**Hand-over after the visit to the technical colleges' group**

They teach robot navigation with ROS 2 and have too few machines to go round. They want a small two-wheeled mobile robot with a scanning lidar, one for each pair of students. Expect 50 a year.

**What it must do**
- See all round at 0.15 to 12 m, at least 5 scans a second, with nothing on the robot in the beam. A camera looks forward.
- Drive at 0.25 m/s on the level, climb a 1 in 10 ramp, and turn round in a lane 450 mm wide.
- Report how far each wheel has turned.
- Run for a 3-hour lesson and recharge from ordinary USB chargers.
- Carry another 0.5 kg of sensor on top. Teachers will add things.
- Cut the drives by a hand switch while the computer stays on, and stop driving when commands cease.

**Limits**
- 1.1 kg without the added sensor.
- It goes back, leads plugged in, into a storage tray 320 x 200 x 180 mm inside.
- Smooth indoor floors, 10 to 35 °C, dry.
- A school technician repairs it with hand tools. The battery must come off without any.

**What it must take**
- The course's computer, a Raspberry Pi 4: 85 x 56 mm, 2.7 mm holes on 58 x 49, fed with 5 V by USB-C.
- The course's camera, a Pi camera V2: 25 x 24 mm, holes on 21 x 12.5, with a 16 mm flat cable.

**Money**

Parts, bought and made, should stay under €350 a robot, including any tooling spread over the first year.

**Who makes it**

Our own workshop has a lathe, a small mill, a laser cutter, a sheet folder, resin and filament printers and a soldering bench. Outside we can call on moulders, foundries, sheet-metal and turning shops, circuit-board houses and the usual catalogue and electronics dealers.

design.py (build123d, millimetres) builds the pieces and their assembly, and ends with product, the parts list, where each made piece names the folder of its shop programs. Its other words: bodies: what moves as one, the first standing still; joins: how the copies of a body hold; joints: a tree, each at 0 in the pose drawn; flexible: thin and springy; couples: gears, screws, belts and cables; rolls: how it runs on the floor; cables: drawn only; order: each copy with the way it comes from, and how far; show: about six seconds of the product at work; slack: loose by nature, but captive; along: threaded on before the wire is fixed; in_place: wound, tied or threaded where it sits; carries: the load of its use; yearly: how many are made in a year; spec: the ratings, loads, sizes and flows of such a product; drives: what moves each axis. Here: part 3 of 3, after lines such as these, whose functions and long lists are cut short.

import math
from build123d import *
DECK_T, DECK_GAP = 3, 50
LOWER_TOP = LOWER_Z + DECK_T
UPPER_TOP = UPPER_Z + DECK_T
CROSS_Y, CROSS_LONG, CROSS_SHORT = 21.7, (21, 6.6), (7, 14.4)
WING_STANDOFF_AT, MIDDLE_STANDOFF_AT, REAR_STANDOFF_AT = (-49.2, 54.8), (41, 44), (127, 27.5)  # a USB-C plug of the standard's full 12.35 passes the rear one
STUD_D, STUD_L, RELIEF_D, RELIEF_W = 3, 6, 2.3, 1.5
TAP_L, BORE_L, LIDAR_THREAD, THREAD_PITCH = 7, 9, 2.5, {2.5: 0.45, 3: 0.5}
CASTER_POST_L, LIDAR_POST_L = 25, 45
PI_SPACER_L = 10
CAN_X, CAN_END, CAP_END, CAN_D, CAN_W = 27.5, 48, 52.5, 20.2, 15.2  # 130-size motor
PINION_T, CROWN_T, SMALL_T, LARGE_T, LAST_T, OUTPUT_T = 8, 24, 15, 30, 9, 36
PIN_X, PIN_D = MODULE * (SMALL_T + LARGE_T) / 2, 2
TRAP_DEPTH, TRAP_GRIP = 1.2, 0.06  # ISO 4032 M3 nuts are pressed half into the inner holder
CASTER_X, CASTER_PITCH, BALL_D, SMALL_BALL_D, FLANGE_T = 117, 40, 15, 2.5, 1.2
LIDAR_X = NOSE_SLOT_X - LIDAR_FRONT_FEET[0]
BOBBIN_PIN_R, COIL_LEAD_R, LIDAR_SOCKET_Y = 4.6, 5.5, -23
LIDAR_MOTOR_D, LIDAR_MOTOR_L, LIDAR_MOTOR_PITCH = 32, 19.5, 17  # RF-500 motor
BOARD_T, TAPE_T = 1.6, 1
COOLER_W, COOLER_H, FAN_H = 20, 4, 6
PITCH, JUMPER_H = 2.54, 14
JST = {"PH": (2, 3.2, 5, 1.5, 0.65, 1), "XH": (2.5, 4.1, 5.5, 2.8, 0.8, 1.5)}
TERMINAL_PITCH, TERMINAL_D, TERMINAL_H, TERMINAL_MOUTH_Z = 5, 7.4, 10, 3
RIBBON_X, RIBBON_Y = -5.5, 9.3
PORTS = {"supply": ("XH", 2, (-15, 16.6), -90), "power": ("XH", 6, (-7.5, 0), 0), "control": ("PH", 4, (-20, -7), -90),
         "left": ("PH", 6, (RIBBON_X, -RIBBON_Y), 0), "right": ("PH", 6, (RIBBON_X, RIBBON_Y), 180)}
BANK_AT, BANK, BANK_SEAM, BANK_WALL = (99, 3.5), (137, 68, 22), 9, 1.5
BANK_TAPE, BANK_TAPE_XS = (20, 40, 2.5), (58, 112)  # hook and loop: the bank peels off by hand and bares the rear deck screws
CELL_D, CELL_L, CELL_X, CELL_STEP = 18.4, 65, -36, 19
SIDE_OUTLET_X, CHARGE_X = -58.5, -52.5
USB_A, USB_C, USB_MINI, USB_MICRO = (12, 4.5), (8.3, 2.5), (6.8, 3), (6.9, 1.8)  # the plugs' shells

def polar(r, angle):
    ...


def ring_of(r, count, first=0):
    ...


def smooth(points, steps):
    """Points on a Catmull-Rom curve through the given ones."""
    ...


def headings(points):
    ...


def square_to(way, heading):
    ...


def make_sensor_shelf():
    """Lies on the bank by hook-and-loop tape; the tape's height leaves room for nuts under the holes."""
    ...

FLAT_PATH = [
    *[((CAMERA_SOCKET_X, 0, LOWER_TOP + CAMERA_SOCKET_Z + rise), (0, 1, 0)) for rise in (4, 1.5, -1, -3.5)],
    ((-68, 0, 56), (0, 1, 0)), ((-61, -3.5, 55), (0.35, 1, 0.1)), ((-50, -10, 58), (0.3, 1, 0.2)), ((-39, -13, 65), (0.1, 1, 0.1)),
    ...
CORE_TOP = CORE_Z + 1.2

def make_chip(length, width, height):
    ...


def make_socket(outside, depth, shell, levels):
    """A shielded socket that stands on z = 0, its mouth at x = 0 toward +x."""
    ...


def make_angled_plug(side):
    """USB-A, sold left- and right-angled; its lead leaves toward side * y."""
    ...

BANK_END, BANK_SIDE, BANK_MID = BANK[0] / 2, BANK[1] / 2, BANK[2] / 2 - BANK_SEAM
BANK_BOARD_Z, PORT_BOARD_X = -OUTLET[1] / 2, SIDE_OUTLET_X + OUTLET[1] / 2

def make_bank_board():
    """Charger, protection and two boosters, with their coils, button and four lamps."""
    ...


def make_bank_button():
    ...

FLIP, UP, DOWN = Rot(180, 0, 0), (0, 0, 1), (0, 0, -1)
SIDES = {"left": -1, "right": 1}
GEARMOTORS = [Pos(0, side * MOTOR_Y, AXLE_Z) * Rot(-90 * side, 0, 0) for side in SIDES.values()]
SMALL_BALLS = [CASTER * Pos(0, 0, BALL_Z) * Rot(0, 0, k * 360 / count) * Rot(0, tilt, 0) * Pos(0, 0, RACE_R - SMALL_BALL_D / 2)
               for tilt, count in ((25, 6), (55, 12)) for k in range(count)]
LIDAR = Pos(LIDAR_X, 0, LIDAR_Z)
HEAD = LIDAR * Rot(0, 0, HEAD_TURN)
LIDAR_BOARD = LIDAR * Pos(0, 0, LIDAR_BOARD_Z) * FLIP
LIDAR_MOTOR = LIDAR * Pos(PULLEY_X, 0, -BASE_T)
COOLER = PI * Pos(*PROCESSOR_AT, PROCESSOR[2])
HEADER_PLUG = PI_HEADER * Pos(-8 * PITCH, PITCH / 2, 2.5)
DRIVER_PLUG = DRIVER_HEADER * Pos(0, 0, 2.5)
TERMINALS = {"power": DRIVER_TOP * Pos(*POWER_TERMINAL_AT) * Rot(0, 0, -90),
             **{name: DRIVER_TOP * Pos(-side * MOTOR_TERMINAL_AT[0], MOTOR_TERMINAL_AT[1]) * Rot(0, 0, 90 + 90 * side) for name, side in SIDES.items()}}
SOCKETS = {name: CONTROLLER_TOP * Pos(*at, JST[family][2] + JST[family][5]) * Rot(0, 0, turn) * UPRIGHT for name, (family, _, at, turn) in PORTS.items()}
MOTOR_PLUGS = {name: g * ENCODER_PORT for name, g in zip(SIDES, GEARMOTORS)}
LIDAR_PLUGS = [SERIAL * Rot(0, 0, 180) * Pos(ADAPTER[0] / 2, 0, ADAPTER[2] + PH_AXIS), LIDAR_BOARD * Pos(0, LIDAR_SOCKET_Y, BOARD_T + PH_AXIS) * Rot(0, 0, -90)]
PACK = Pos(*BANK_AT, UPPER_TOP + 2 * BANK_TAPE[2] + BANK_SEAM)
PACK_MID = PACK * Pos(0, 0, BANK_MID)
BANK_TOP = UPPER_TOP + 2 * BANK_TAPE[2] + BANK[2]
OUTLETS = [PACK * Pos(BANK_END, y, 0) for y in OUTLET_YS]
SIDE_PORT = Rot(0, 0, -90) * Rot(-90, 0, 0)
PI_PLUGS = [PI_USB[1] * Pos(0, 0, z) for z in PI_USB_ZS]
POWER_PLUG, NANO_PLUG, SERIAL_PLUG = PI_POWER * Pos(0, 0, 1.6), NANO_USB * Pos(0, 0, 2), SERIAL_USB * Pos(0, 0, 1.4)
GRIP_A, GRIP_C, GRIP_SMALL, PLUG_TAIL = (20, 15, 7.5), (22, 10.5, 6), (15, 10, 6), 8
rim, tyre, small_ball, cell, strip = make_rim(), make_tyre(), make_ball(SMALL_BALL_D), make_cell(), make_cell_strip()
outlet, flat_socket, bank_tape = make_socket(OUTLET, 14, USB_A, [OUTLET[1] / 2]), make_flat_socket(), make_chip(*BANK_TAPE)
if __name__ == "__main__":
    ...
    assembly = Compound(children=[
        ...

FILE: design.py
        *[PACK_MID * Pos(x, 0, 0) * strip for x in (CELL_X - 0.15, CELL_X + CELL_L + 0.15)],  # Bank cell strip
        PACK * make_bank_board(),  # Bank board-1
        PACK * make_bank_button(),  # Bank button-1
        PACK_MID * Pos(PORT_BOARD_X, -16, 0) * Rot(0, 90, 0) * make_chip(14, 28, 1.2),  # Bank port board-1
        *[at * Pos(0, 0, BANK_BOARD_Z) * outlet for at in OUTLETS],  # Bank outlet
        PACK_MID * Pos(SIDE_OUTLET_X, 1.4 - BANK_SIDE, 0) * SIDE_PORT * Pos(0, 0, BANK_BOARD_Z) * outlet,  # Bank outlet-3
        PACK_MID * Pos(CHARGE_X, 0.3 - BANK_SIDE, 0) * SIDE_PORT * Pos(0, 0, -1.3) * make_socket((7.6, 2.6), 7, USB_MICRO, [1.3]),  # Bank charging socket-1
        OUTLETS[0] * make_angled_plug(-1),  # Bank plug-1
        OUTLETS[1] * make_angled_plug(1),  # Bank drive plug-1
        Pos(*BANK_AT, BANK_TOP + 2 * BANK_TAPE[2]) * make_sensor_shelf(),  # Sensor shelf-1
    ])


# ---------------------------------------------------------------- wiring
def spot(place, *xyz):
    return tuple((place * Pos(*xyz)).position)


def lead(d, colour, points, body="frame"):
    return {"d": d, "finish": f"{colour} plastic", "through": [[body, [round(v, 2) for v in p], [round(v, 3) for v in h]] for p, h in zip(points, headings(points))]}


def out_of(plug, grip, tail=PLUG_TAIL):
    """The first two points of the lead that leaves a straight plug."""
    return [spot(plug, grip[0] + tail + run, 0, 0) for run in (0, 3)]


def bend_into(end, way, source, straight, r):
    """From the side of source, round a quarter circle and straight in to end; way points out of the terminal."""
    way, start = Vector(way), Vector(end) + Vector(way) * straight
    aside = square_to(Vector(source) - start, way)
    return [*[tuple(start + way * y + aside * (r - x)) for x, y in (polar(r, angle) for angle in (90, 45, 0))], end]


def out_of_jst(plug, family, ways, k, run=2):
    """The first two points of the wire on a JST plug's k-th pin."""
    pitch, _, _, flange, _, _ = JST[family]
    return [spot(plug, flange + out, (k - (ways - 1) / 2) * pitch, 0) for out in (0, run)]


def out_of_port(name, k, run=2):
    return out_of_jst(SOCKETS[name], *PORTS[name][:2], k, run)


def into_terminal(name, y, source):
    """Down and into one mouth of a screw terminal of the driver."""
    clamp, ahead = (spot(TERMINALS[name], out, y, TERMINAL_MOUTH_Z) for out in (0, 1))
    return bend_into(clamp, Vector(ahead) - Vector(clamp), source, TERMINAL_D / 2 + 1, WIRE_BEND)


def cable_tie(z):
    """Lashes a lead to the right middle standoff."""
    x, y = MIDDLE_STANDOFF_AT
    loop = [(x + 0.7 * a, y - 1.7 + b, z + 0.7 * a) for a, b in ring_of(5.4, 8)]
    return lead(1, "black", loop + loop[:1])


# The motor ribbons: middle line, and the way across from the first wire to the last.
RIBBONS = {
    "left": [((56, -6, 29), (0, -0.2, -1)), ((55, 2, 25), (-0.5, -0.6, -0.6)), ((43, 6, 21), (-0.2, -1, -0.3)), ((25, 5, 21), (0.1, -1, -0.1)),
             ((9, 0, 26), (0.6, -0.8, 0)), ((-1, -13, 34), (1, -0.4, 0)),
             *[((RIBBON_X, -y, z), (1, 0, 0)) for y, z in ((21, 42), (CROSS_Y, 49), (18.5, 58), (RIBBON_Y + 8.4, 66.5), (RIBBON_Y + 7.2, 69.8), (RIBBON_Y + 4.2, 71.2), (RIBBON_Y + 1.2, 69.8))]],
    "right": [((55, 9, 35), (0, 0, 1)), ((54, -1, 37), (0.5, 0, 0.85)), ((61, -10, 30), (0, -0.3, 1)), ((60, -17, 20), (-0.6, -0.4, 0.7)), ((52, -23, 16), (0, -1, 0.3)),
              ((42, -21, 16), (-0.6, -0.8, 0)), ((31, -10, 24), (-0.7, -0.7, 0)), ((20, 6, 32), (-0.8, -0.6, 0)), ((7, 16, 36), (-0.8, -0.6, 0)), ((-4.5, 21, 41), (-1, -0.1, 0)),
              *[((RIBBON_X, y, z), (-1, 0, 0)) for y, z in ((CROSS_Y, 49), (21, 58), (RIBBON_Y + 11, 66), (RIBBON_Y + 9.4, 70), (RIBBON_Y + 5.5, 71.7), (RIBBON_Y + 1.6, 70))]]}
RIBBON_COLOURS = ("#1d3f8f", "#12806e", "yellow", "#e8603c", "red", "#c9605a")  # motor, 5 V, A, B, ground, motor
WIRE_D, WIRE_BEND = 1.2, 6
JACKET_END = (-4, 20, 81)
TIED_AT = [(MIDDLE_STANDOFF_AT[0], MIDDLE_STANDOFF_AT[1] - 4.6, z) for z in (72, 83)]
# The harness, pin by pin: colour, the driver's terminal and its mouth, and the points between.
HARNESS = [("red", "power", -TERMINAL_PITCH, [(-11, 2, 78), (-3, 8, 79), (5, 12, 74.5)]), ("black", "power", 0, [(-9, 1, 76), (-2, 4.5, 77.5), (5, 7, 73.5)]),
           *[(colour, "left", y, [(-6.5 + k, -2.5, 76 - k), (6 + k, -15 + k, 79 - k), (21 + 2 * k, -23 + k / 2, 75)]) for colour, y, k in (("blue", -TERMINAL_PITCH / 2, 0), ("white", TERMINAL_PITCH / 2, 2))],
           *[(colour, "right", y, [(k - 1, 0.5 - k / 4, 74.5 - k / 2), (12 + k, 9 - k, 79 - k), (22 + 2 * k, 22.5, 75)]) for colour, y, k in (("green", TERMINAL_PITCH / 2, 0), ("yellow", -TERMINAL_PITCH / 2, 2))]]


def ribbon(name):
    """Six wires, each from a pin of the motor's plug to the same pin on the controller board."""
    middle, across = zip(*RIBBONS[name])
    wires = []
    for k, colour in enumerate(RIBBON_COLOURS):
        run = [tuple(Vector(p) + square_to(w, h) * (WIRE_D + max(p[2] - LOWER_TOP, 0) / 30) * (k - 2.5)) for p, w, h in zip(middle, across, headings(middle))]
        wires.append(lead(WIRE_D, colour, out_of_jst(MOTOR_PLUGS[name], "PH", 6, k) + run + out_of_port(name, k)[::-1]))
    return wires


def harness_wire(k, colour, terminal, y, way):
    return lead(WIRE_D, colour, [*out_of_port("power", k), *way, *into_terminal(terminal, y, spot(TERMINALS[terminal], 0, 0, DECK_GAP))])


def control_wire(k, colour):
    """From the controller board onto IN1 to IN4."""
    start, end = out_of_port("control", k, 10), spot(DRIVER_PLUG, (k - 1.5) * PITCH, 0, JUMPER_H)
    return lead(WIRE_D, colour, [*start, (-16, start[0][1], 82), (-6, start[0][1], 84), *bend_into(end, UP, start[0], 3, WIRE_BEND)])


def fan_wire(side, colour):
    """From header pin 4 or 6 over the flat cable to the fan, which takes no harm if its plug is turned round."""
    return lead(0.9, colour, [*[spot(HEADER_PLUG, side * PITCH / 2, 0, JUMPER_H + out) for out in (0, 6)], (69.5 - side, -33, 88), (70 - side, -26, 88), (71 - side, -20.5 + side, 79),
                              *bend_into(spot(COOLER, side, COOLER_W / 2, COOLER_H + 3), (-1, 0, 0), spot(COOLER, side, 0, DECK_GAP), 1, 5)])


LIDAR_SLEEVE = [(-60, -23, UPPER_TOP + 2), (-69, -17, UPPER_TOP + 2), (-74.5, -3, UPPER_TOP + 2.5), (-72, 12, UPPER_TOP + 3), (-64.5, 22, UPPER_TOP + 2),
                (-59, 31, UPPER_TOP + 2), (-56.5, 41, UPPER_TOP + 3), (-51, 47, UPPER_TOP + 9), (-46.5, 48.5, UPPER_TOP + 18), (-41.5, 44.5, UPPER_TOP + 27), (LIDAR_X, 35, UPPER_TOP + 32.5)]


# ---------------------------------------------------------------- product
def copies(name, count):
    return [f"{name}-{k + 1}" for k in range(count)]


def unit(name, parts):
    """The parts of one bought unit, each with its finish, material and grams."""
    return {part: {"bought": name, "finish": finish, "material": material, "grams": grams} for part, (finish, material, grams) in parts.items()}


def made(folder, material, finish):
    return {"folder": folder, "material": material, "finish": finish}


def post(name, material, finish, threads):
    return {"bought": name, "material": material, "finish": finish, "threads": threads}


def thread(male, d, start, end):
    return {"male": male, "d": d, "pitch": THREAD_PITCH[d], "from": list(start), "to": list(end)}


def post_threads(d, length, depth):
    return [thread(True, d, (0, 0, 0), (0, 0, -STUD_L)), thread(False, d, (0, 0, length), (0, 0, length - depth))]


def end_threads(d, length):
    return [thread(False, d, (0, 0, 0), (0, 0, TAP_L)), thread(False, d, (0, 0, length), (0, 0, length - TAP_L))]


def put(names, way, travel):
    return {"put": [names] if isinstance(names, str) else names, "from": list(way), "travel": travel}


def way_of(place):
    """Where a plug comes from."""
    return [round(v, 4) for v in Vector(spot(place, 1, 0, 0)) - place.position]


def hinge(name, moves, place, axis):
    return {"name": name, "type": "hinge", "on": "frame", "moves": moves, "at": list(place.position), "axis": list(axis)}


BLUE, MOTOR_BLUE, BLACK, GREEN, STEEL = "#1440d8 plastic", "#4f9fe0 plastic", "black plastic", "#1f8a4c plastic", "zinc steel"
GEARMOTOR = {
    "Gearbox outer half": (MOTOR_BLUE, "ABS", 3), "Gearbox inner half": (MOTOR_BLUE, "ABS", 3), "Gearbox screw": (STEEL, "steel", 0.3),
    "Gear pin": ("steel", "steel", 0.4), "Crown gear": ("steel", "sintered steel", 2), "Second gear": ("steel", "sintered steel", 3.5),
    "Third gear": ("steel", "sintered steel", 2.4), "Output gear": ("steel", "steel", 6.5), "Motor can": (STEEL, "steel", 6),
    "Motor magnet": ("dark grey paint", "ferrite", 1.9), "Motor end cap": ("white plastic", "PA6", 0.9), "Motor rotor": ("copper", "steel", 6),
    "Motor pinion": ("brass", "brass", 0.3), "Encoder magnet": ("dark grey paint", "ferrite", 0.6), "Encoder board": (GREEN, "FR4", 0.9),
    "Encoder socket": ("white plastic", "PA6", 0.4), "Encoder cover": (MOTOR_BLUE, "ABS", 3.6)}
CASTER_UNIT = {"Caster plate": (STEEL, "steel", 4.5), "Caster body": (STEEL, "steel", 8), "Caster cup": (STEEL, "steel", 2.5),
               "Caster ball": ("chrome", "steel", 14), "Caster small ball": ("chrome", "steel", 0.07)}
COMPUTER = {
    "Computer board": (GREEN, "FR4", 17), "Computer processor": ("steel", "steel", 2), "Computer memory": (BLACK, "epoxy", 0.5),
    "Computer radio": ("steel", "steel", 0.6), "Computer card": (BLACK, "epoxy", 0.7), "Computer header": (BLACK, "PBT-GF30", 3),
    "Computer USB socket": ("steel", "steel", 5), "Computer network socket": ("steel", "steel", 6.5), "Computer power socket": ("steel", "steel", 0.8),
    "Computer video socket": ("steel", "steel", 0.6), "Computer audio socket": (BLACK, "PBT-GF30", 1.5), "Computer flat socket": ("#e6e0d0 plastic", "PA6", 0.8)}
LIDAR_FIXED = {
    "Lidar base": (BLACK, "ABS", 26), "Bearing outer ring": ("steel", "steel", 13), "Bearing clamp": (BLACK, "ABS", 3), "Lidar board": (BLACK, "FR4", 8),
    "Lidar socket": ("#b9a9a0 plastic", "PA6", 0.6), "Clamp screw": (STEEL, "steel", 0.4), "Sender coil": ("copper", "copper", 2), "Phototransistor": (BLACK, "epoxy", 0.2),
    "Lidar motor": ("dark grey paint", "steel", 42), "Lidar motor screw": ("blackened steel", "steel", 0.4), "Lidar belt": ("black rubber", "rubber NBR", 0.9)}
LIDAR_PULLEY = {"Lidar motor shaft": ("steel", "steel", 0.6), "Lidar pulley": (BLACK, "acetal (POM)", 1.6)}
LIDAR_HEAD = {
    "Lidar rotor": (BLACK, "ABS", 11), "Lidar cap": (BLACK, "ABS", 14), "Bearing inner ring": ("steel", "steel", 9), "Receiver coil": ("copper", "copper", 2.2),
    "Rotor retainer": (BLACK, "ABS", 0.7), "Retainer screw": (STEEL, "steel", 0.25), "Ranging board": (GREEN, "FR4", 6), "Index interrupter": (BLACK, "PC", 0.3),
    "Data lamp": ("clear", "epoxy", 0.1), "Optics frame": (BLACK, "PC", 3), "Laser": ("brass", "brass", 3), "Ranging lens": (BLACK, "PC", 3),
    "Line sensor": (GREEN, "FR4", 0.8), "Ranging screw": (STEEL, "steel", 0.25), "Cap screw": ("blackened steel", "steel", 0.25)}
LIDAR_UNIT = {**LIDAR_FIXED, **LIDAR_PULLEY, **LIDAR_HEAD}
DRIVER_UNIT = {
    "Driver board": ("#c0281e plastic", "FR4", 7), "Bridge chip": (BLACK, "epoxy", 5), "Heat sink": ("black anodised aluminium", "aluminium 6063-T6", 9.5),
    "Sink screw": (STEEL, "steel", 0.7), "Driver capacitor": ("steel", "aluminium", 0.7), "Driver motor terminal": ("#16508c plastic", "PA6", 1.3),
    "Driver supply terminal": ("#16508c plastic", "PA6", 2), "Driver header": (BLACK, "PBT-GF30", 0.5)}
WHEEL = {"Rim": ("#f0b90b plastic", "ABS", 13), "Tyre": ("black rubber", "rubber", 20)}
COOLER_UNIT = {"Cooler sink": ("black anodised aluminium", "aluminium 6063-T6", 2.2), "Cooler fan": (BLACK, "PBT-GF30", 2.5)}
ON_CONTROLLER = ["Supply socket-1", "Harness socket-1", "Control socket-1", *copies("Ribbon socket", 2), *copies("Socket strip", 2), "Converter-1", "Drive switch-1"]
POWER_BANK = {
    "Bank tray": ("#0a0a0c plastic", "PC-ABS", 23), "Bank lid": ("#0a0a0c plastic", "PC-ABS", 22), "Bank cell": ("#1d5fb0 plastic", "steel", 48),
    "Bank cell strip": ("steel", "nickel", 0.7), "Bank board": (GREEN, "FR4", 9), "Bank button": (BLACK, "ABS", 0.2), "Bank port board": (GREEN, "FR4", 1),
    "Bank outlet": ("dark grey paint", "steel", 1.8), "Bank charging socket": ("dark grey paint", "steel", 0.4)}

COUNTS = {"Gearbox screw": 2, "Motor magnet": 2, "Caster small ball": len(SMALL_BALLS), "Computer USB socket": 2, "Computer video socket": 2,
          "Computer flat socket": 2, "Bank cell": 3, "Bank cell strip": 2, "Bank outlet": 3, "Clamp screw": 4, "Lidar motor screw": 2, "Retainer screw": 3,
          "Ranging screw": 3, "Cap screw": 3, "Driver capacitor": 2, "Driver motor terminal": 2}
SCREWS = {
    "Deck screw": "ISO7045 M3x8", "Sunk screw": "ISO10642 M3x8", "Motor screw": "ISO7045 M3x30", "Caster screw": "ISO7045 M3x6", "Bracket screw": "ISO7045 M3x12",
    "Carrier screw": "ISO10642 M3x8", "Driver screw": "TAPPING 3x8", "Controller screw": "TAPPING 3x8", "Controller bolt": "ISO7045 M3x16",
    "Computer screw": "ISO7045 M2.5x8", "Computer bolt": "ISO7045 M2.5x20", "Computer tapping screw": "TAPPING 2.5x8", "Post screw": "ISO7045 M2.5x8",
    "Lidar screw": "ISO7045 M2.5x8", "Camera screw": "TAPPING 2x5", "Standoff nut": "ISO4032 M3", "Motor nut": "ISO4032 M3", "Caster nut": "ISO4032 M3",
    "Bracket nut": "ISO4032 M3", "Carrier nut": "ISO4032 M3", "Controller nut": "ISO4032 M3", "Computer nut": "ISO4032 M2.5"}


def all_of(parts, n=1):
    """The copies in the n-th unit of that kind."""
    return [name for part in parts for name in copies(part, n * COUNTS.get(part, 1))[-COUNTS.get(part, 1):]]


def drive_bodies(name, n):
    return {f"{name} wheel": [f"Output gear-{n}", f"Rim-{n}", f"Tyre-{n}"], f"{name} third gear": [f"Third gear-{n}"], f"{name} second gear": [f"Second gear-{n}"],
            f"{name} crown gear": [f"Crown gear-{n}"], f"{name} rotor": [f"Motor rotor-{n}", f"Motor pinion-{n}", f"Encoder magnet-{n}"]}


def drive_joints(name, g):
    """All spur axes point to the left, so that a positive turn of a wheel drives forward."""
    places = {"wheel": g, "third gear": g * Pos(PIN_X, 0, 0), "second gear": g, "crown gear": g * Pos(PIN_X, 0, 0), "rotor": g * Pos(CAN_X, 0, 0)}
    return [hinge(f"{name} {part}", f"{name} {part}", at, (1, 0, 0) if part == "rotor" else (0, -1, 0)) for part, at in places.items()]


def drive_couples(name, n):
    stages = [("third gear", "wheel", -OUTPUT_T / LAST_T, "Third gear", "Output gear"), ("second gear", "third gear", -LARGE_T / SMALL_T, "Second gear", "Third gear"),
              ("crown gear", "second gear", -LARGE_T / SMALL_T, "Crown gear", "Second gear"), ("rotor", "crown gear", -SIDES[name] * CROWN_T / PINION_T, "Motor pinion", "Crown gear")]
    return [{"follows": f"{name} {a}", "drive": f"{name} {b}", "ratio": ratio, "between": [f"{p}-{n}", f"{q}-{n}"]} for a, b, ratio, p, q in stages]


def drive_steps(n, side):
    """The inner holder takes its nuts; one hand lays the gearbox against holder, deck and lugs, and the other adds the outer holder and the screws."""
    pair = lambda name: copies(name, 2 * n)[-2:]
    return [put(f"Nut holder-{n}", UP, 35), *[{"put": [nut], "path": [[0, -side * (TRAP_DEPTH + 0.5), 0], [0, 0, -25]]} for nut in pair("Motor nut")[::side]],
            put(all_of(GEARMOTOR, n), DOWN, 30), put(f"Motor holder-{n}", UP, 35), put(pair("Motor screw"), (0, side, 0), 35), put(f"Motor plug-{n}", (0, -side, 0), 8)]


product = {
    "name": "Two-wheeled lidar robot",
    "yearly": 50,
    "pieces": {
        "Lower deck": made("lower_deck", "PLA", BLUE), "Upper deck": made("upper_deck", "PLA", BLUE), "Motor holder": made("motor_holder", "PETG", BLUE),
        "Nut holder": made("nut_holder", "PETG", BLUE), "Camera bracket": made("camera_bracket", "PLA", BLUE), "Camera case": made("camera_case", "PLA", BLUE),
        "Board carrier": made("board_carrier", "PETG", BLUE), "Sensor shelf": made("sensor_shelf", "PLA", BLUE), "Controller board": made("controller_board", "FR4", BLACK),
        "Deck standoff": post("brass hexagon standoff M3 x 50, male-female", "brass", "brass", post_threads(STUD_D, DECK_GAP, TAP_L)),
        **{name: post("brass hexagon standoff M3 x 50, female-female", "brass", "brass", end_threads(STUD_D, DECK_GAP)) for name in ("Wing standoff", "Middle standoff")},
        "Lidar post": post("brass hexagon standoff M2.5 x 45, female-female", "brass", "brass", end_threads(LIDAR_THREAD, LIDAR_POST_L)),
        "Caster post": post("black steel hexagon standoff M3 x 25, male-female", "steel", "blackened steel", post_threads(STUD_D, CASTER_POST_L, TAP_L)),
        "Computer spacer": post("nylon hexagon spacer M2.5 x 10, male-female", "PA6", BLACK, post_threads(2.5, PI_SPACER_L, PI_SPACER_L - 1)),
        **unit("TT wheel 66 x 25, moulded five-spoke rim with its block-tread tyre", WHEEL),
        **unit("TT gearmotor 3-9 V with 1:48 metal gearbox and Hall encoder", GEARMOTOR),
        **unit("ball caster 15 mm, two-hole flange", CASTER_UNIT),
        **unit("Raspberry Pi 4 B single-board computer 5 V 4 W", COMPUTER),
        **unit("Pi camera module V2, 8 MP", {"Camera board": (GREEN, "FR4", 1.8), "Camera lens": (BLACK, "PC", 0.8), "Camera socket": ("#e6e0d0 plastic", "PA6", 0.4)}),
        **unit("Slamtec RPLIDAR A1M8 scanning lidar with its motor and belt, 5 V 2 W, 0.15 to 12 m, calibrated", LIDAR_UNIT),
        **unit("L298N dual H-bridge driver module 7 V, 2 x 2 A", DRIVER_UNIT),
        **unit("stick-on heat sink 20 x 20 with fan 5 V 0.4 W", COOLER_UNIT),
        **unit("USB power bank 10000 mAh, 5 V 2 x 3 A, with protection and thermistor", POWER_BANK),
        **unit("Arduino Nano microcontroller module 5 V", {"Microcontroller": ("#16508c plastic", "FR4", 6), "Microcontroller socket": ("steel", "steel", 1)}),
        **unit("USB serial adapter module CP2102", {"Adapter board": (BLACK, "FR4", 2), "Adapter USB socket": ("steel", "steel", 0.4), "Adapter lidar socket": ("#b9a9a0 plastic", "PA6", 0.6)}),
        **unit("step-up converter module MT3608, 5 V to 7 V 2 A", {"Converter": ("#16508c plastic", "FR4", 5)}),
        **unit("right-angled slide switch, one pole, lever 4 long", {"Drive switch": (BLACK, "PBT-GF30", 0.5)}),
        "Camera cable": {"bought": "flat flexible cable, 15 ways, 16 x 400", "finish": "#b9b4be plastic", "material": "PET", "grams": 4, "flexible": True},
        **unit("JST PH plug, 6 ways", {"Motor plug": ("white plastic", "PA6", 0.4)}),
        **unit("JST PH plug, 7 ways", {"Lidar plug": ("#b9a9a0 plastic", "PA6", 0.4)}),
        **unit("JST PH socket B6B-PH-K", {"Ribbon socket": ("white plastic", "PA6", 0.4)}),
        **unit("JST PH socket B4B-PH-K", {"Control socket": ("white plastic", "PA6", 0.3)}),
        **unit("JST PH plug, 4 ways", {"Control plug": ("white plastic", "PA6", 0.3)}),
        **unit("JST XH socket B6B-XH-A, 3 A", {"Harness socket": ("white plastic", "PA6", 0.8)}),
        **unit("JST XH plug, 6 ways", {"Harness plug": ("white plastic", "PA6", 0.7)}),
        **unit("JST XH socket B2B-XH-A, 3 A", {"Supply socket": ("white plastic", "PA6", 0.3)}),
        **unit("JST XH plug, 2 ways", {"Supply plug": ("white plastic", "PA6", 0.3)}),
        **unit("socket strip, 15 ways at 2.54", {"Socket strip": (BLACK, "PBT-GF30", 1.3)}),
        **unit("jumper plug, 4 ways", {"Driver plug": (BLACK, "PA6", 0.8)}),
        **unit("jumper plug, 2 ways", {"Header plug": ("#b02820 plastic", "PA6", 0.4)}),
        **unit("USB-C plug of a lead", {"Power plug": (BLACK, "PVC", 4)}),
        **unit("USB-A plug of a lead", {"Data plug": (BLACK, "PVC", 6)}),
        **unit("left-angled USB-A plug of a lead", {"Bank plug": (BLACK, "PVC", 5)}),
        **unit("right-angled USB-A plug of a lead", {"Bank drive plug": (BLACK, "PVC", 5)}),
        **unit("mini USB plug of a lead", {"Microcontroller plug": (BLACK, "PVC", 3)}),
        **unit("micro USB plug of a lead", {"Adapter plug": (BLACK, "PVC", 3)}),
        **unit("self-adhesive hook-and-loop tape 40 x 20", {"Bank tape": (BLACK, "PA6", 0.5), "Bank loop tape": (BLACK, "PA6", 0.5)}),
        "Adapter strap": {"bought": "clear polyester adhesive tape 19 wide", "finish": "clear", "material": "PET", "grams": 0.1, "flexible": True},
        **unit("double-sided foam tape 22 x 15 x 1", {"Adapter tape": (BLACK, "foam", 0.1)}),
        "Post washer": {"bought": "ISO7089 M3", "finish": STEEL},
        # The nuts on motors and caster take a drop of threadlocker that suits plastics
        **{name: {"bought": size, "finish": "blackened steel"} for name, size in SCREWS.items()}},
    "bodies": {
        "frame": ["Lower deck-1"], **drive_bodies("left", 1), **drive_bodies("right", 2), "caster ball": ["Caster ball-1"],
        "lidar head": all_of(LIDAR_HEAD), "lidar pulley": all_of(LIDAR_PULLEY)},
    "joins": [
        *[[f"Rim-{n}", f"Output gear-{n}", "press"] for n in (1, 2)],
        *[[f"Motor nut-{k + 1}", f"Nut holder-{k // 2 + 1}", "press"] for k in range(4)],
        *[[f"Motor plug-{n}", socket, "press"] for n, socket in enumerate(copies("Encoder socket", 2) + copies("Ribbon socket", 2), 1)],
        ["Camera case-1", "Camera bracket-1", "snap"], ["Camera cable-1", "Camera socket-1", "press"], ["Camera cable-1", "Computer flat socket-1", "press"],
        *[["Computer board-1", part, "solder"] for part in all_of(COMPUTER)[1:]], ["Cooler sink-1", "Computer processor-1", "glue"],
        *[["Controller board-1", part, "solder"] for part in ON_CONTROLLER], *[["Microcontroller-1", strip, "press"] for strip in copies("Socket strip", 2)],
        *[[f"{name} plug-1", f"{name} socket-1", "press"] for name in ("Supply", "Harness", "Control", "Microcontroller")],
        ["Driver plug-1", "Driver header-1", "press"], ["Header plug-1", "Computer header-1", "press"], ["Power plug-1", "Computer power socket-1", "press"],
        *[[plug, "Computer USB socket-2", "press"] for plug in copies("Data plug", 2)], ["Bank plug-1", "Bank outlet-1", "press"], ["Bank drive plug-1", "Bank outlet-2", "press"],
        ["Adapter plug-1", "Adapter USB socket-1", "press"], ["Lidar plug-1", "Adapter lidar socket-1", "press"], ["Lidar plug-2", "Lidar socket-1", "press"],
        ["Adapter tape-1", "Adapter board-1", "glue"], *[[tape, "Bank tray-1", "glue"] for tape in copies("Bank loop tape", 2)],
        *[[tape, "Bank lid-1", "glue"] for tape in copies("Bank tape", 4)[2:]], *[[tape, "Sensor shelf-1", "glue"] for tape in copies("Bank loop tape", 4)[2:]],
        *[[tape, "Upper deck-1", "glue"] for tape in ("Adapter tape-1", "Adapter strap-1", *copies("Bank tape", 2))]],
    "joints": [
        *drive_joints("left", GEARMOTORS[0]), *drive_joints("right", GEARMOTORS[1]),
        {"name": "caster", "type": "ball", "on": "frame", "moves": "caster ball", "at": [CASTER_X, 0, BALL_D / 2], "axis": [0, 0, 1], "range": [-180, 180], "slack": True},
        hinge("lidar", "lidar head", LIDAR, UP), hinge("lidar motor", "lidar pulley", LIDAR_MOTOR, UP)],
    "couples": [*drive_couples("left", 1), *drive_couples("right", 2),
                {"follows": "lidar motor", "drive": "lidar", "between": ["Lidar pulley-1", "Lidar rotor-1"], "belt": "Lidar belt-1"}],
    "rolls": {"along": [-1, 0, 0], "wheels": [["left wheel", "Tyre-1"], ["right wheel", "Tyre-2"]]},
    # Wheels: 90 rpm without load and 0.08 N m at stall, both at 4.5 V. Lidar: it scans at 5.5 turns a second, 10 at most.
    "drives": [*[{"joint": f"{name} wheel", "by": [f"Motor can-{n}", f"Motor rotor-{n}"], "rated": 0.04, "peak": 0.08, "speed": 540} for n, name in enumerate(SIDES, 1)],
               {"joint": "lidar", "by": ["Lidar motor-1", "Lidar motor shaft-1"], "rated": 0.003, "peak": 0.012, "speed": 3600}],
    # Rails:  5 V 3 A, bank outlet 1 -> USB-C lead -> computer; from its header the fan (0.08 A), from its USB sockets (1.2 A in all) the microcontroller and the lidar.
    #         5 V 3 A, bank outlet 2 -> controller J1 -> resettable fuse -> rail switch -> step-up converter -> 7 V 1.5 A -> J4 -> driver.
    #                  The bridges lose 2.5 V, which leaves 4.5 V at the motors. The converter draws 1.25 A at rated torque and 2.6 A with both wheels stalled;
    #                  the fuse holds 2 A (1.7 A at 45 C), passes the short peak of a start, and opens from 3.5 A on a short circuit.
    #         5 V 0.1 A, the microcontroller's 5 V pin -> resettable fuse -> both encoders.
    # Left motor (0.7 A at stall): D5 and D6 -> J5 -> driver IN3 and IN4; OUT3 and OUT4 -> J4 -> J2 -> pins 1 and 6 of its ribbon.
    # Right motor: D9 and D10 -> J5 -> IN1 and IN2; OUT1 and OUT2 -> J4 -> J3 -> its ribbon. Turned round, the driver's plug only swaps the two motors.
    # Left encoder: D2 and D3; right encoder: A2 and A3; pins 2 to 5 of the same ribbons. Camera: flat cable to the computer.
    # Lidar: one seven-way lead from the adapter feeds its motor and its head; no wire crosses a joint.
    # Stop: the drives have power only while the slide switch at the deck's right edge is on and D12 is high. D12 and IN1 to IN4 are pulled low, so all is off
    # in reset; the firmware drops D12 when commands cease or a driven wheel gives no counts for a second. The robot has no brake.
    # The slide switch breaks D12's line to the rail switch, whose input is pulled low too, so it carries only a signal. The watchdog timer resets a hung
    # microcontroller after a second.
    "cables": [
        lead(3.4, "black", [*out_of(POWER_PLUG, GRIP_C, 2 * PLUG_TAIL), (176, -36.5, 62.5), (186.5, -37, 68.5), (192, -38, 77.5), (191.5, -37.5, 87.5), (185, -35, 98.5), (178, -31, 105.5), (174, -24.5, 110),
                            spot(OUTLETS[0], 5.5, -16, -0.3), spot(OUTLETS[0], 5.5, -14, 0)]),
        lead(3.4, "black", [spot(OUTLETS[1], 5.5, 14, 0), spot(OUTLETS[1], 5, 20, -0.8), (163, 50, 107), (140, 46, 96), (115, 39, 88), (70, 38, 86), TIED_AT[1], (22, 33, 83), (7, 25, 83), JACKET_END]),
        *[lead(1.4, colour, [JACKET_END, (-12, 18.5 - 2.5 * k, 77), *out_of_port("supply", k, 3)[::-1]]) for k, colour in enumerate(("red", "black"))],
        *[harness_wire(k, *wire) for k, wire in enumerate(HARNESS)],
        *[control_wire(k, colour) for k, colour in enumerate(("orange", "yellow", "green", "blue"))],
        *ribbon("left"), *ribbon("right"), fan_wire(-1, "red"), fan_wire(1, "black"),
        lead(3.4, "black", [*out_of(PI_PLUGS[0], GRIP_A), (92.5, 79, 63), (83.5, 83, 64), (73, 77.5, 66), (66, 60, 69), (56, 44, 71), TIED_AT[0], (28, 34, 72), *out_of(NANO_PLUG, GRIP_SMALL)[::-1]]),
        lead(3.4, "black", [*out_of(PI_PLUGS[1], GRIP_A), (92, 79, 73), (82, 83, 78), (60, 68, 94), (32, 52, 104), (21, 30, 104), (22, 14, 104), (17.5, 5, 104), out_of(SERIAL_PLUG, GRIP_SMALL)[0]]),
        *[cable_tie(z) for _, _, z in TIED_AT],
        *[lead(0.9, "white", [*out_of_jst(LIDAR_PLUGS[0], "PH", 7, k), (-52, -23.5 - 0.5 * k, UPPER_TOP + 2), LIDAR_SLEEVE[0]]) for k in range(7)],
        lead(3.4, "black", LIDAR_SLEEVE),
        *[lead(0.9, "white", [*out_of_jst(LIDAR_PLUGS[1], "PH", 7, k), LIDAR_SLEEVE[-1]]) for k in range(7)],
        *[lead(0.9, colour, [spot(LIDAR_MOTOR, -LIDAR_MOTOR_D / 2, y, 3 - LIDAR_MOTOR_L), *bend_into(spot(LIDAR_BOARD, 20, -y, BOARD_T), DOWN, spot(LIDAR_MOTOR, 0, y, 0), 1, 4.4)])
          for colour, y in (("red", 1.5), ("black", -1.5))],
        *[lead(0.4, "#b87333", [spot(HEAD, side * r, 0, z) for r, z in ((6.6, -0.5), (COIL_LEAD_R, 3), (COIL_LEAD_R, 6), (COIL_LEAD_R, CORE_TOP))], "lidar head") for side in (-1, 1)],
        lead(0.1, "#b9b4be", smooth([middle for middle, _ in FLAT_PATH], 3)),  # the conductors inside the flat cable
        lead(1.2, "red", [spot(PACK_MID, CELL_X + CELL_L + 0.3, 9, 0), spot(PACK_MID, 35, 11, 0), spot(PACK, 42, 11, BANK_BOARD_Z)]),
        lead(1.2, "black", [spot(PACK_MID, CELL_X - 0.3, -20, 0), spot(PACK_MID, CELL_X - 2.5, -26.5, 0), *[spot(PACK_MID, x, -30, 0) for x in (CELL_X + 3, CELL_X + 8, 22, 28)], spot(PACK_MID, 38, -24, -1), spot(PACK, 42, -22, BANK_BOARD_Z)]),
        lead(1.6, "grey", [spot(PACK_MID, PORT_BOARD_X + 1.2, -6, 0), spot(PACK_MID, -44, 6, 0), spot(PACK_MID, CELL_X - 3, 28, 0), *[spot(PACK_MID, x, 30, 0) for x in (CELL_X + 3, CELL_X + 8, 22, 28)], spot(PACK_MID, 38, 23, -1), spot(PACK, 42, 21, BANK_BOARD_Z)])],
    "order": [
        {"put": ["Lower deck-1"]},
        put(copies("Computer spacer", 2), UP, 10), put(copies("Computer nut", 2), DOWN, 6), put(copies("Deck standoff", 2), UP, 10), put(copies("Standoff nut", 2), DOWN, 6),
        put(copies("Wing standoff", 2), UP, 10), put(copies("Sunk screw", 2), DOWN, 10), put(copies("Middle standoff", 2), UP, 10), put(copies("Sunk screw", 4)[2:], DOWN, 10),
        *drive_steps(1, -1), *drive_steps(2, 1),
        put(copies("Caster post", 2), DOWN, 10), put(copies("Caster nut", 2), UP, 6), put(all_of(CASTER_UNIT), DOWN, 10), put(copies("Caster screw", 2), DOWN, 10),
        *[put(all_of(WHEEL, n), (0, side, 0), 15) for n, side in enumerate(SIDES.values(), 1)],
        put("Board carrier-1", UP, 15), put("Carrier screw-1", UP, 12), put("Carrier nut-1", DOWN, 6),
        {"group": "controller", "steps": [{"put": ["Controller board-1"]}, put(ON_CONTROLLER, UP, 5)]},
        put("@controller", UP, 10), put(copies("Controller bolt", 2), UP, 20), put(copies("Controller nut", 2), DOWN, 6), put(copies("Controller screw", 2), UP, 12),
        put(all_of(DRIVER_UNIT), UP, 10), put(copies("Driver screw", 4), UP, 12), put(["Microcontroller-1", "Microcontroller socket-1"], UP, 10),
        put(["Motor plug-3", "Motor plug-4", "Harness plug-1", "Control plug-1", "Supply plug-1", "Driver plug-1"], UP, 10),
        put(all_of(COMPUTER), UP, 45), put(copies("Computer screw", 2), UP, 12), put("Computer bolt-1", UP, 24), put("Computer nut-3", DOWN, 8),
        put("Computer tapping screw-1", UP, 12), put(all_of(COOLER_UNIT), UP, 10), put("Header plug-1", UP, 10),
        put("Camera bracket-1", UP, 10), put(copies("Bracket screw", 2), UP, 15), put(copies("Bracket nut", 2), DOWN, 6),
        {"group": "camera", "steps": [{"put": ["Camera case-1"]}, put(["Camera board-1", "Camera lens-1", "Camera socket-1"], (1, 0, 0), 14), put(copies("Camera screw", 4), (1, 0, 0), 10)]},
        put("@camera", UP, 12), {"put": ["Camera cable-1"], "in_place": "threaded"},
        put(copies("Data plug", 2), (0, 1, 0), 12), put("Microcontroller plug-1", way_of(NANO_PLUG), 8), put("Power plug-1", (1, 0, 0), 10),
        {"group": "lidar", "steps": [{"put": all_of(LIDAR_UNIT)}, put(copies("Lidar post", 4), DOWN, 10), put(copies("Lidar screw", 4), UP, 12),
                                     put("Lidar plug-2", way_of(LIDAR_PLUGS[1]), 8)]},
        {"group": "top", "steps": [
            {"put": ["Upper deck-1"]}, put("Adapter tape-1", UP, 5), put(["Adapter board-1", "Adapter USB socket-1", "Adapter lidar socket-1"], UP, 5),
            put("Adapter plug-1", way_of(SERIAL_PLUG), 8), put("Lidar plug-1", way_of(LIDAR_PLUGS[0]), 8), put("Adapter strap-1", UP, 10),
            put(copies("Post washer", 2), UP, 5), put("@lidar", UP, 15), put(copies("Post screw", 4), DOWN, 12)]},
        put("@top", UP, 15), put(copies("Deck screw", 6), UP, 12),
        *[put([f"Bank tape-{n}", f"Bank loop tape-{n}"], UP, 5) for n in (1, 2)], put(all_of(POWER_BANK), UP, 10), put(["Bank plug-1", "Bank drive plug-1"], (1, 0, 0), 12),
        *[put([f"Bank tape-{n}", f"Bank loop tape-{n}"], UP, 5) for n in (3, 4)], put("Sensor shelf-1", UP, 10)],
    "show": [{"move": {"lidar": 720}, "seconds": 1, "steady": True}, {"move": {"roll": 250, "lidar": 2160}, "seconds": 2, "steady": True},
             {"move": {"lidar": 2880}, "seconds": 1, "steady": True}, {"move": {"roll": 0, "lidar": 4320}, "seconds": 2, "steady": True}],
    "carries": [{"on": ["Sensor shelf-1"], "newtons": 5}],
    "spec": {"grams": 990, "volts": 5, "watts": 9, "run_hours": 3},
}
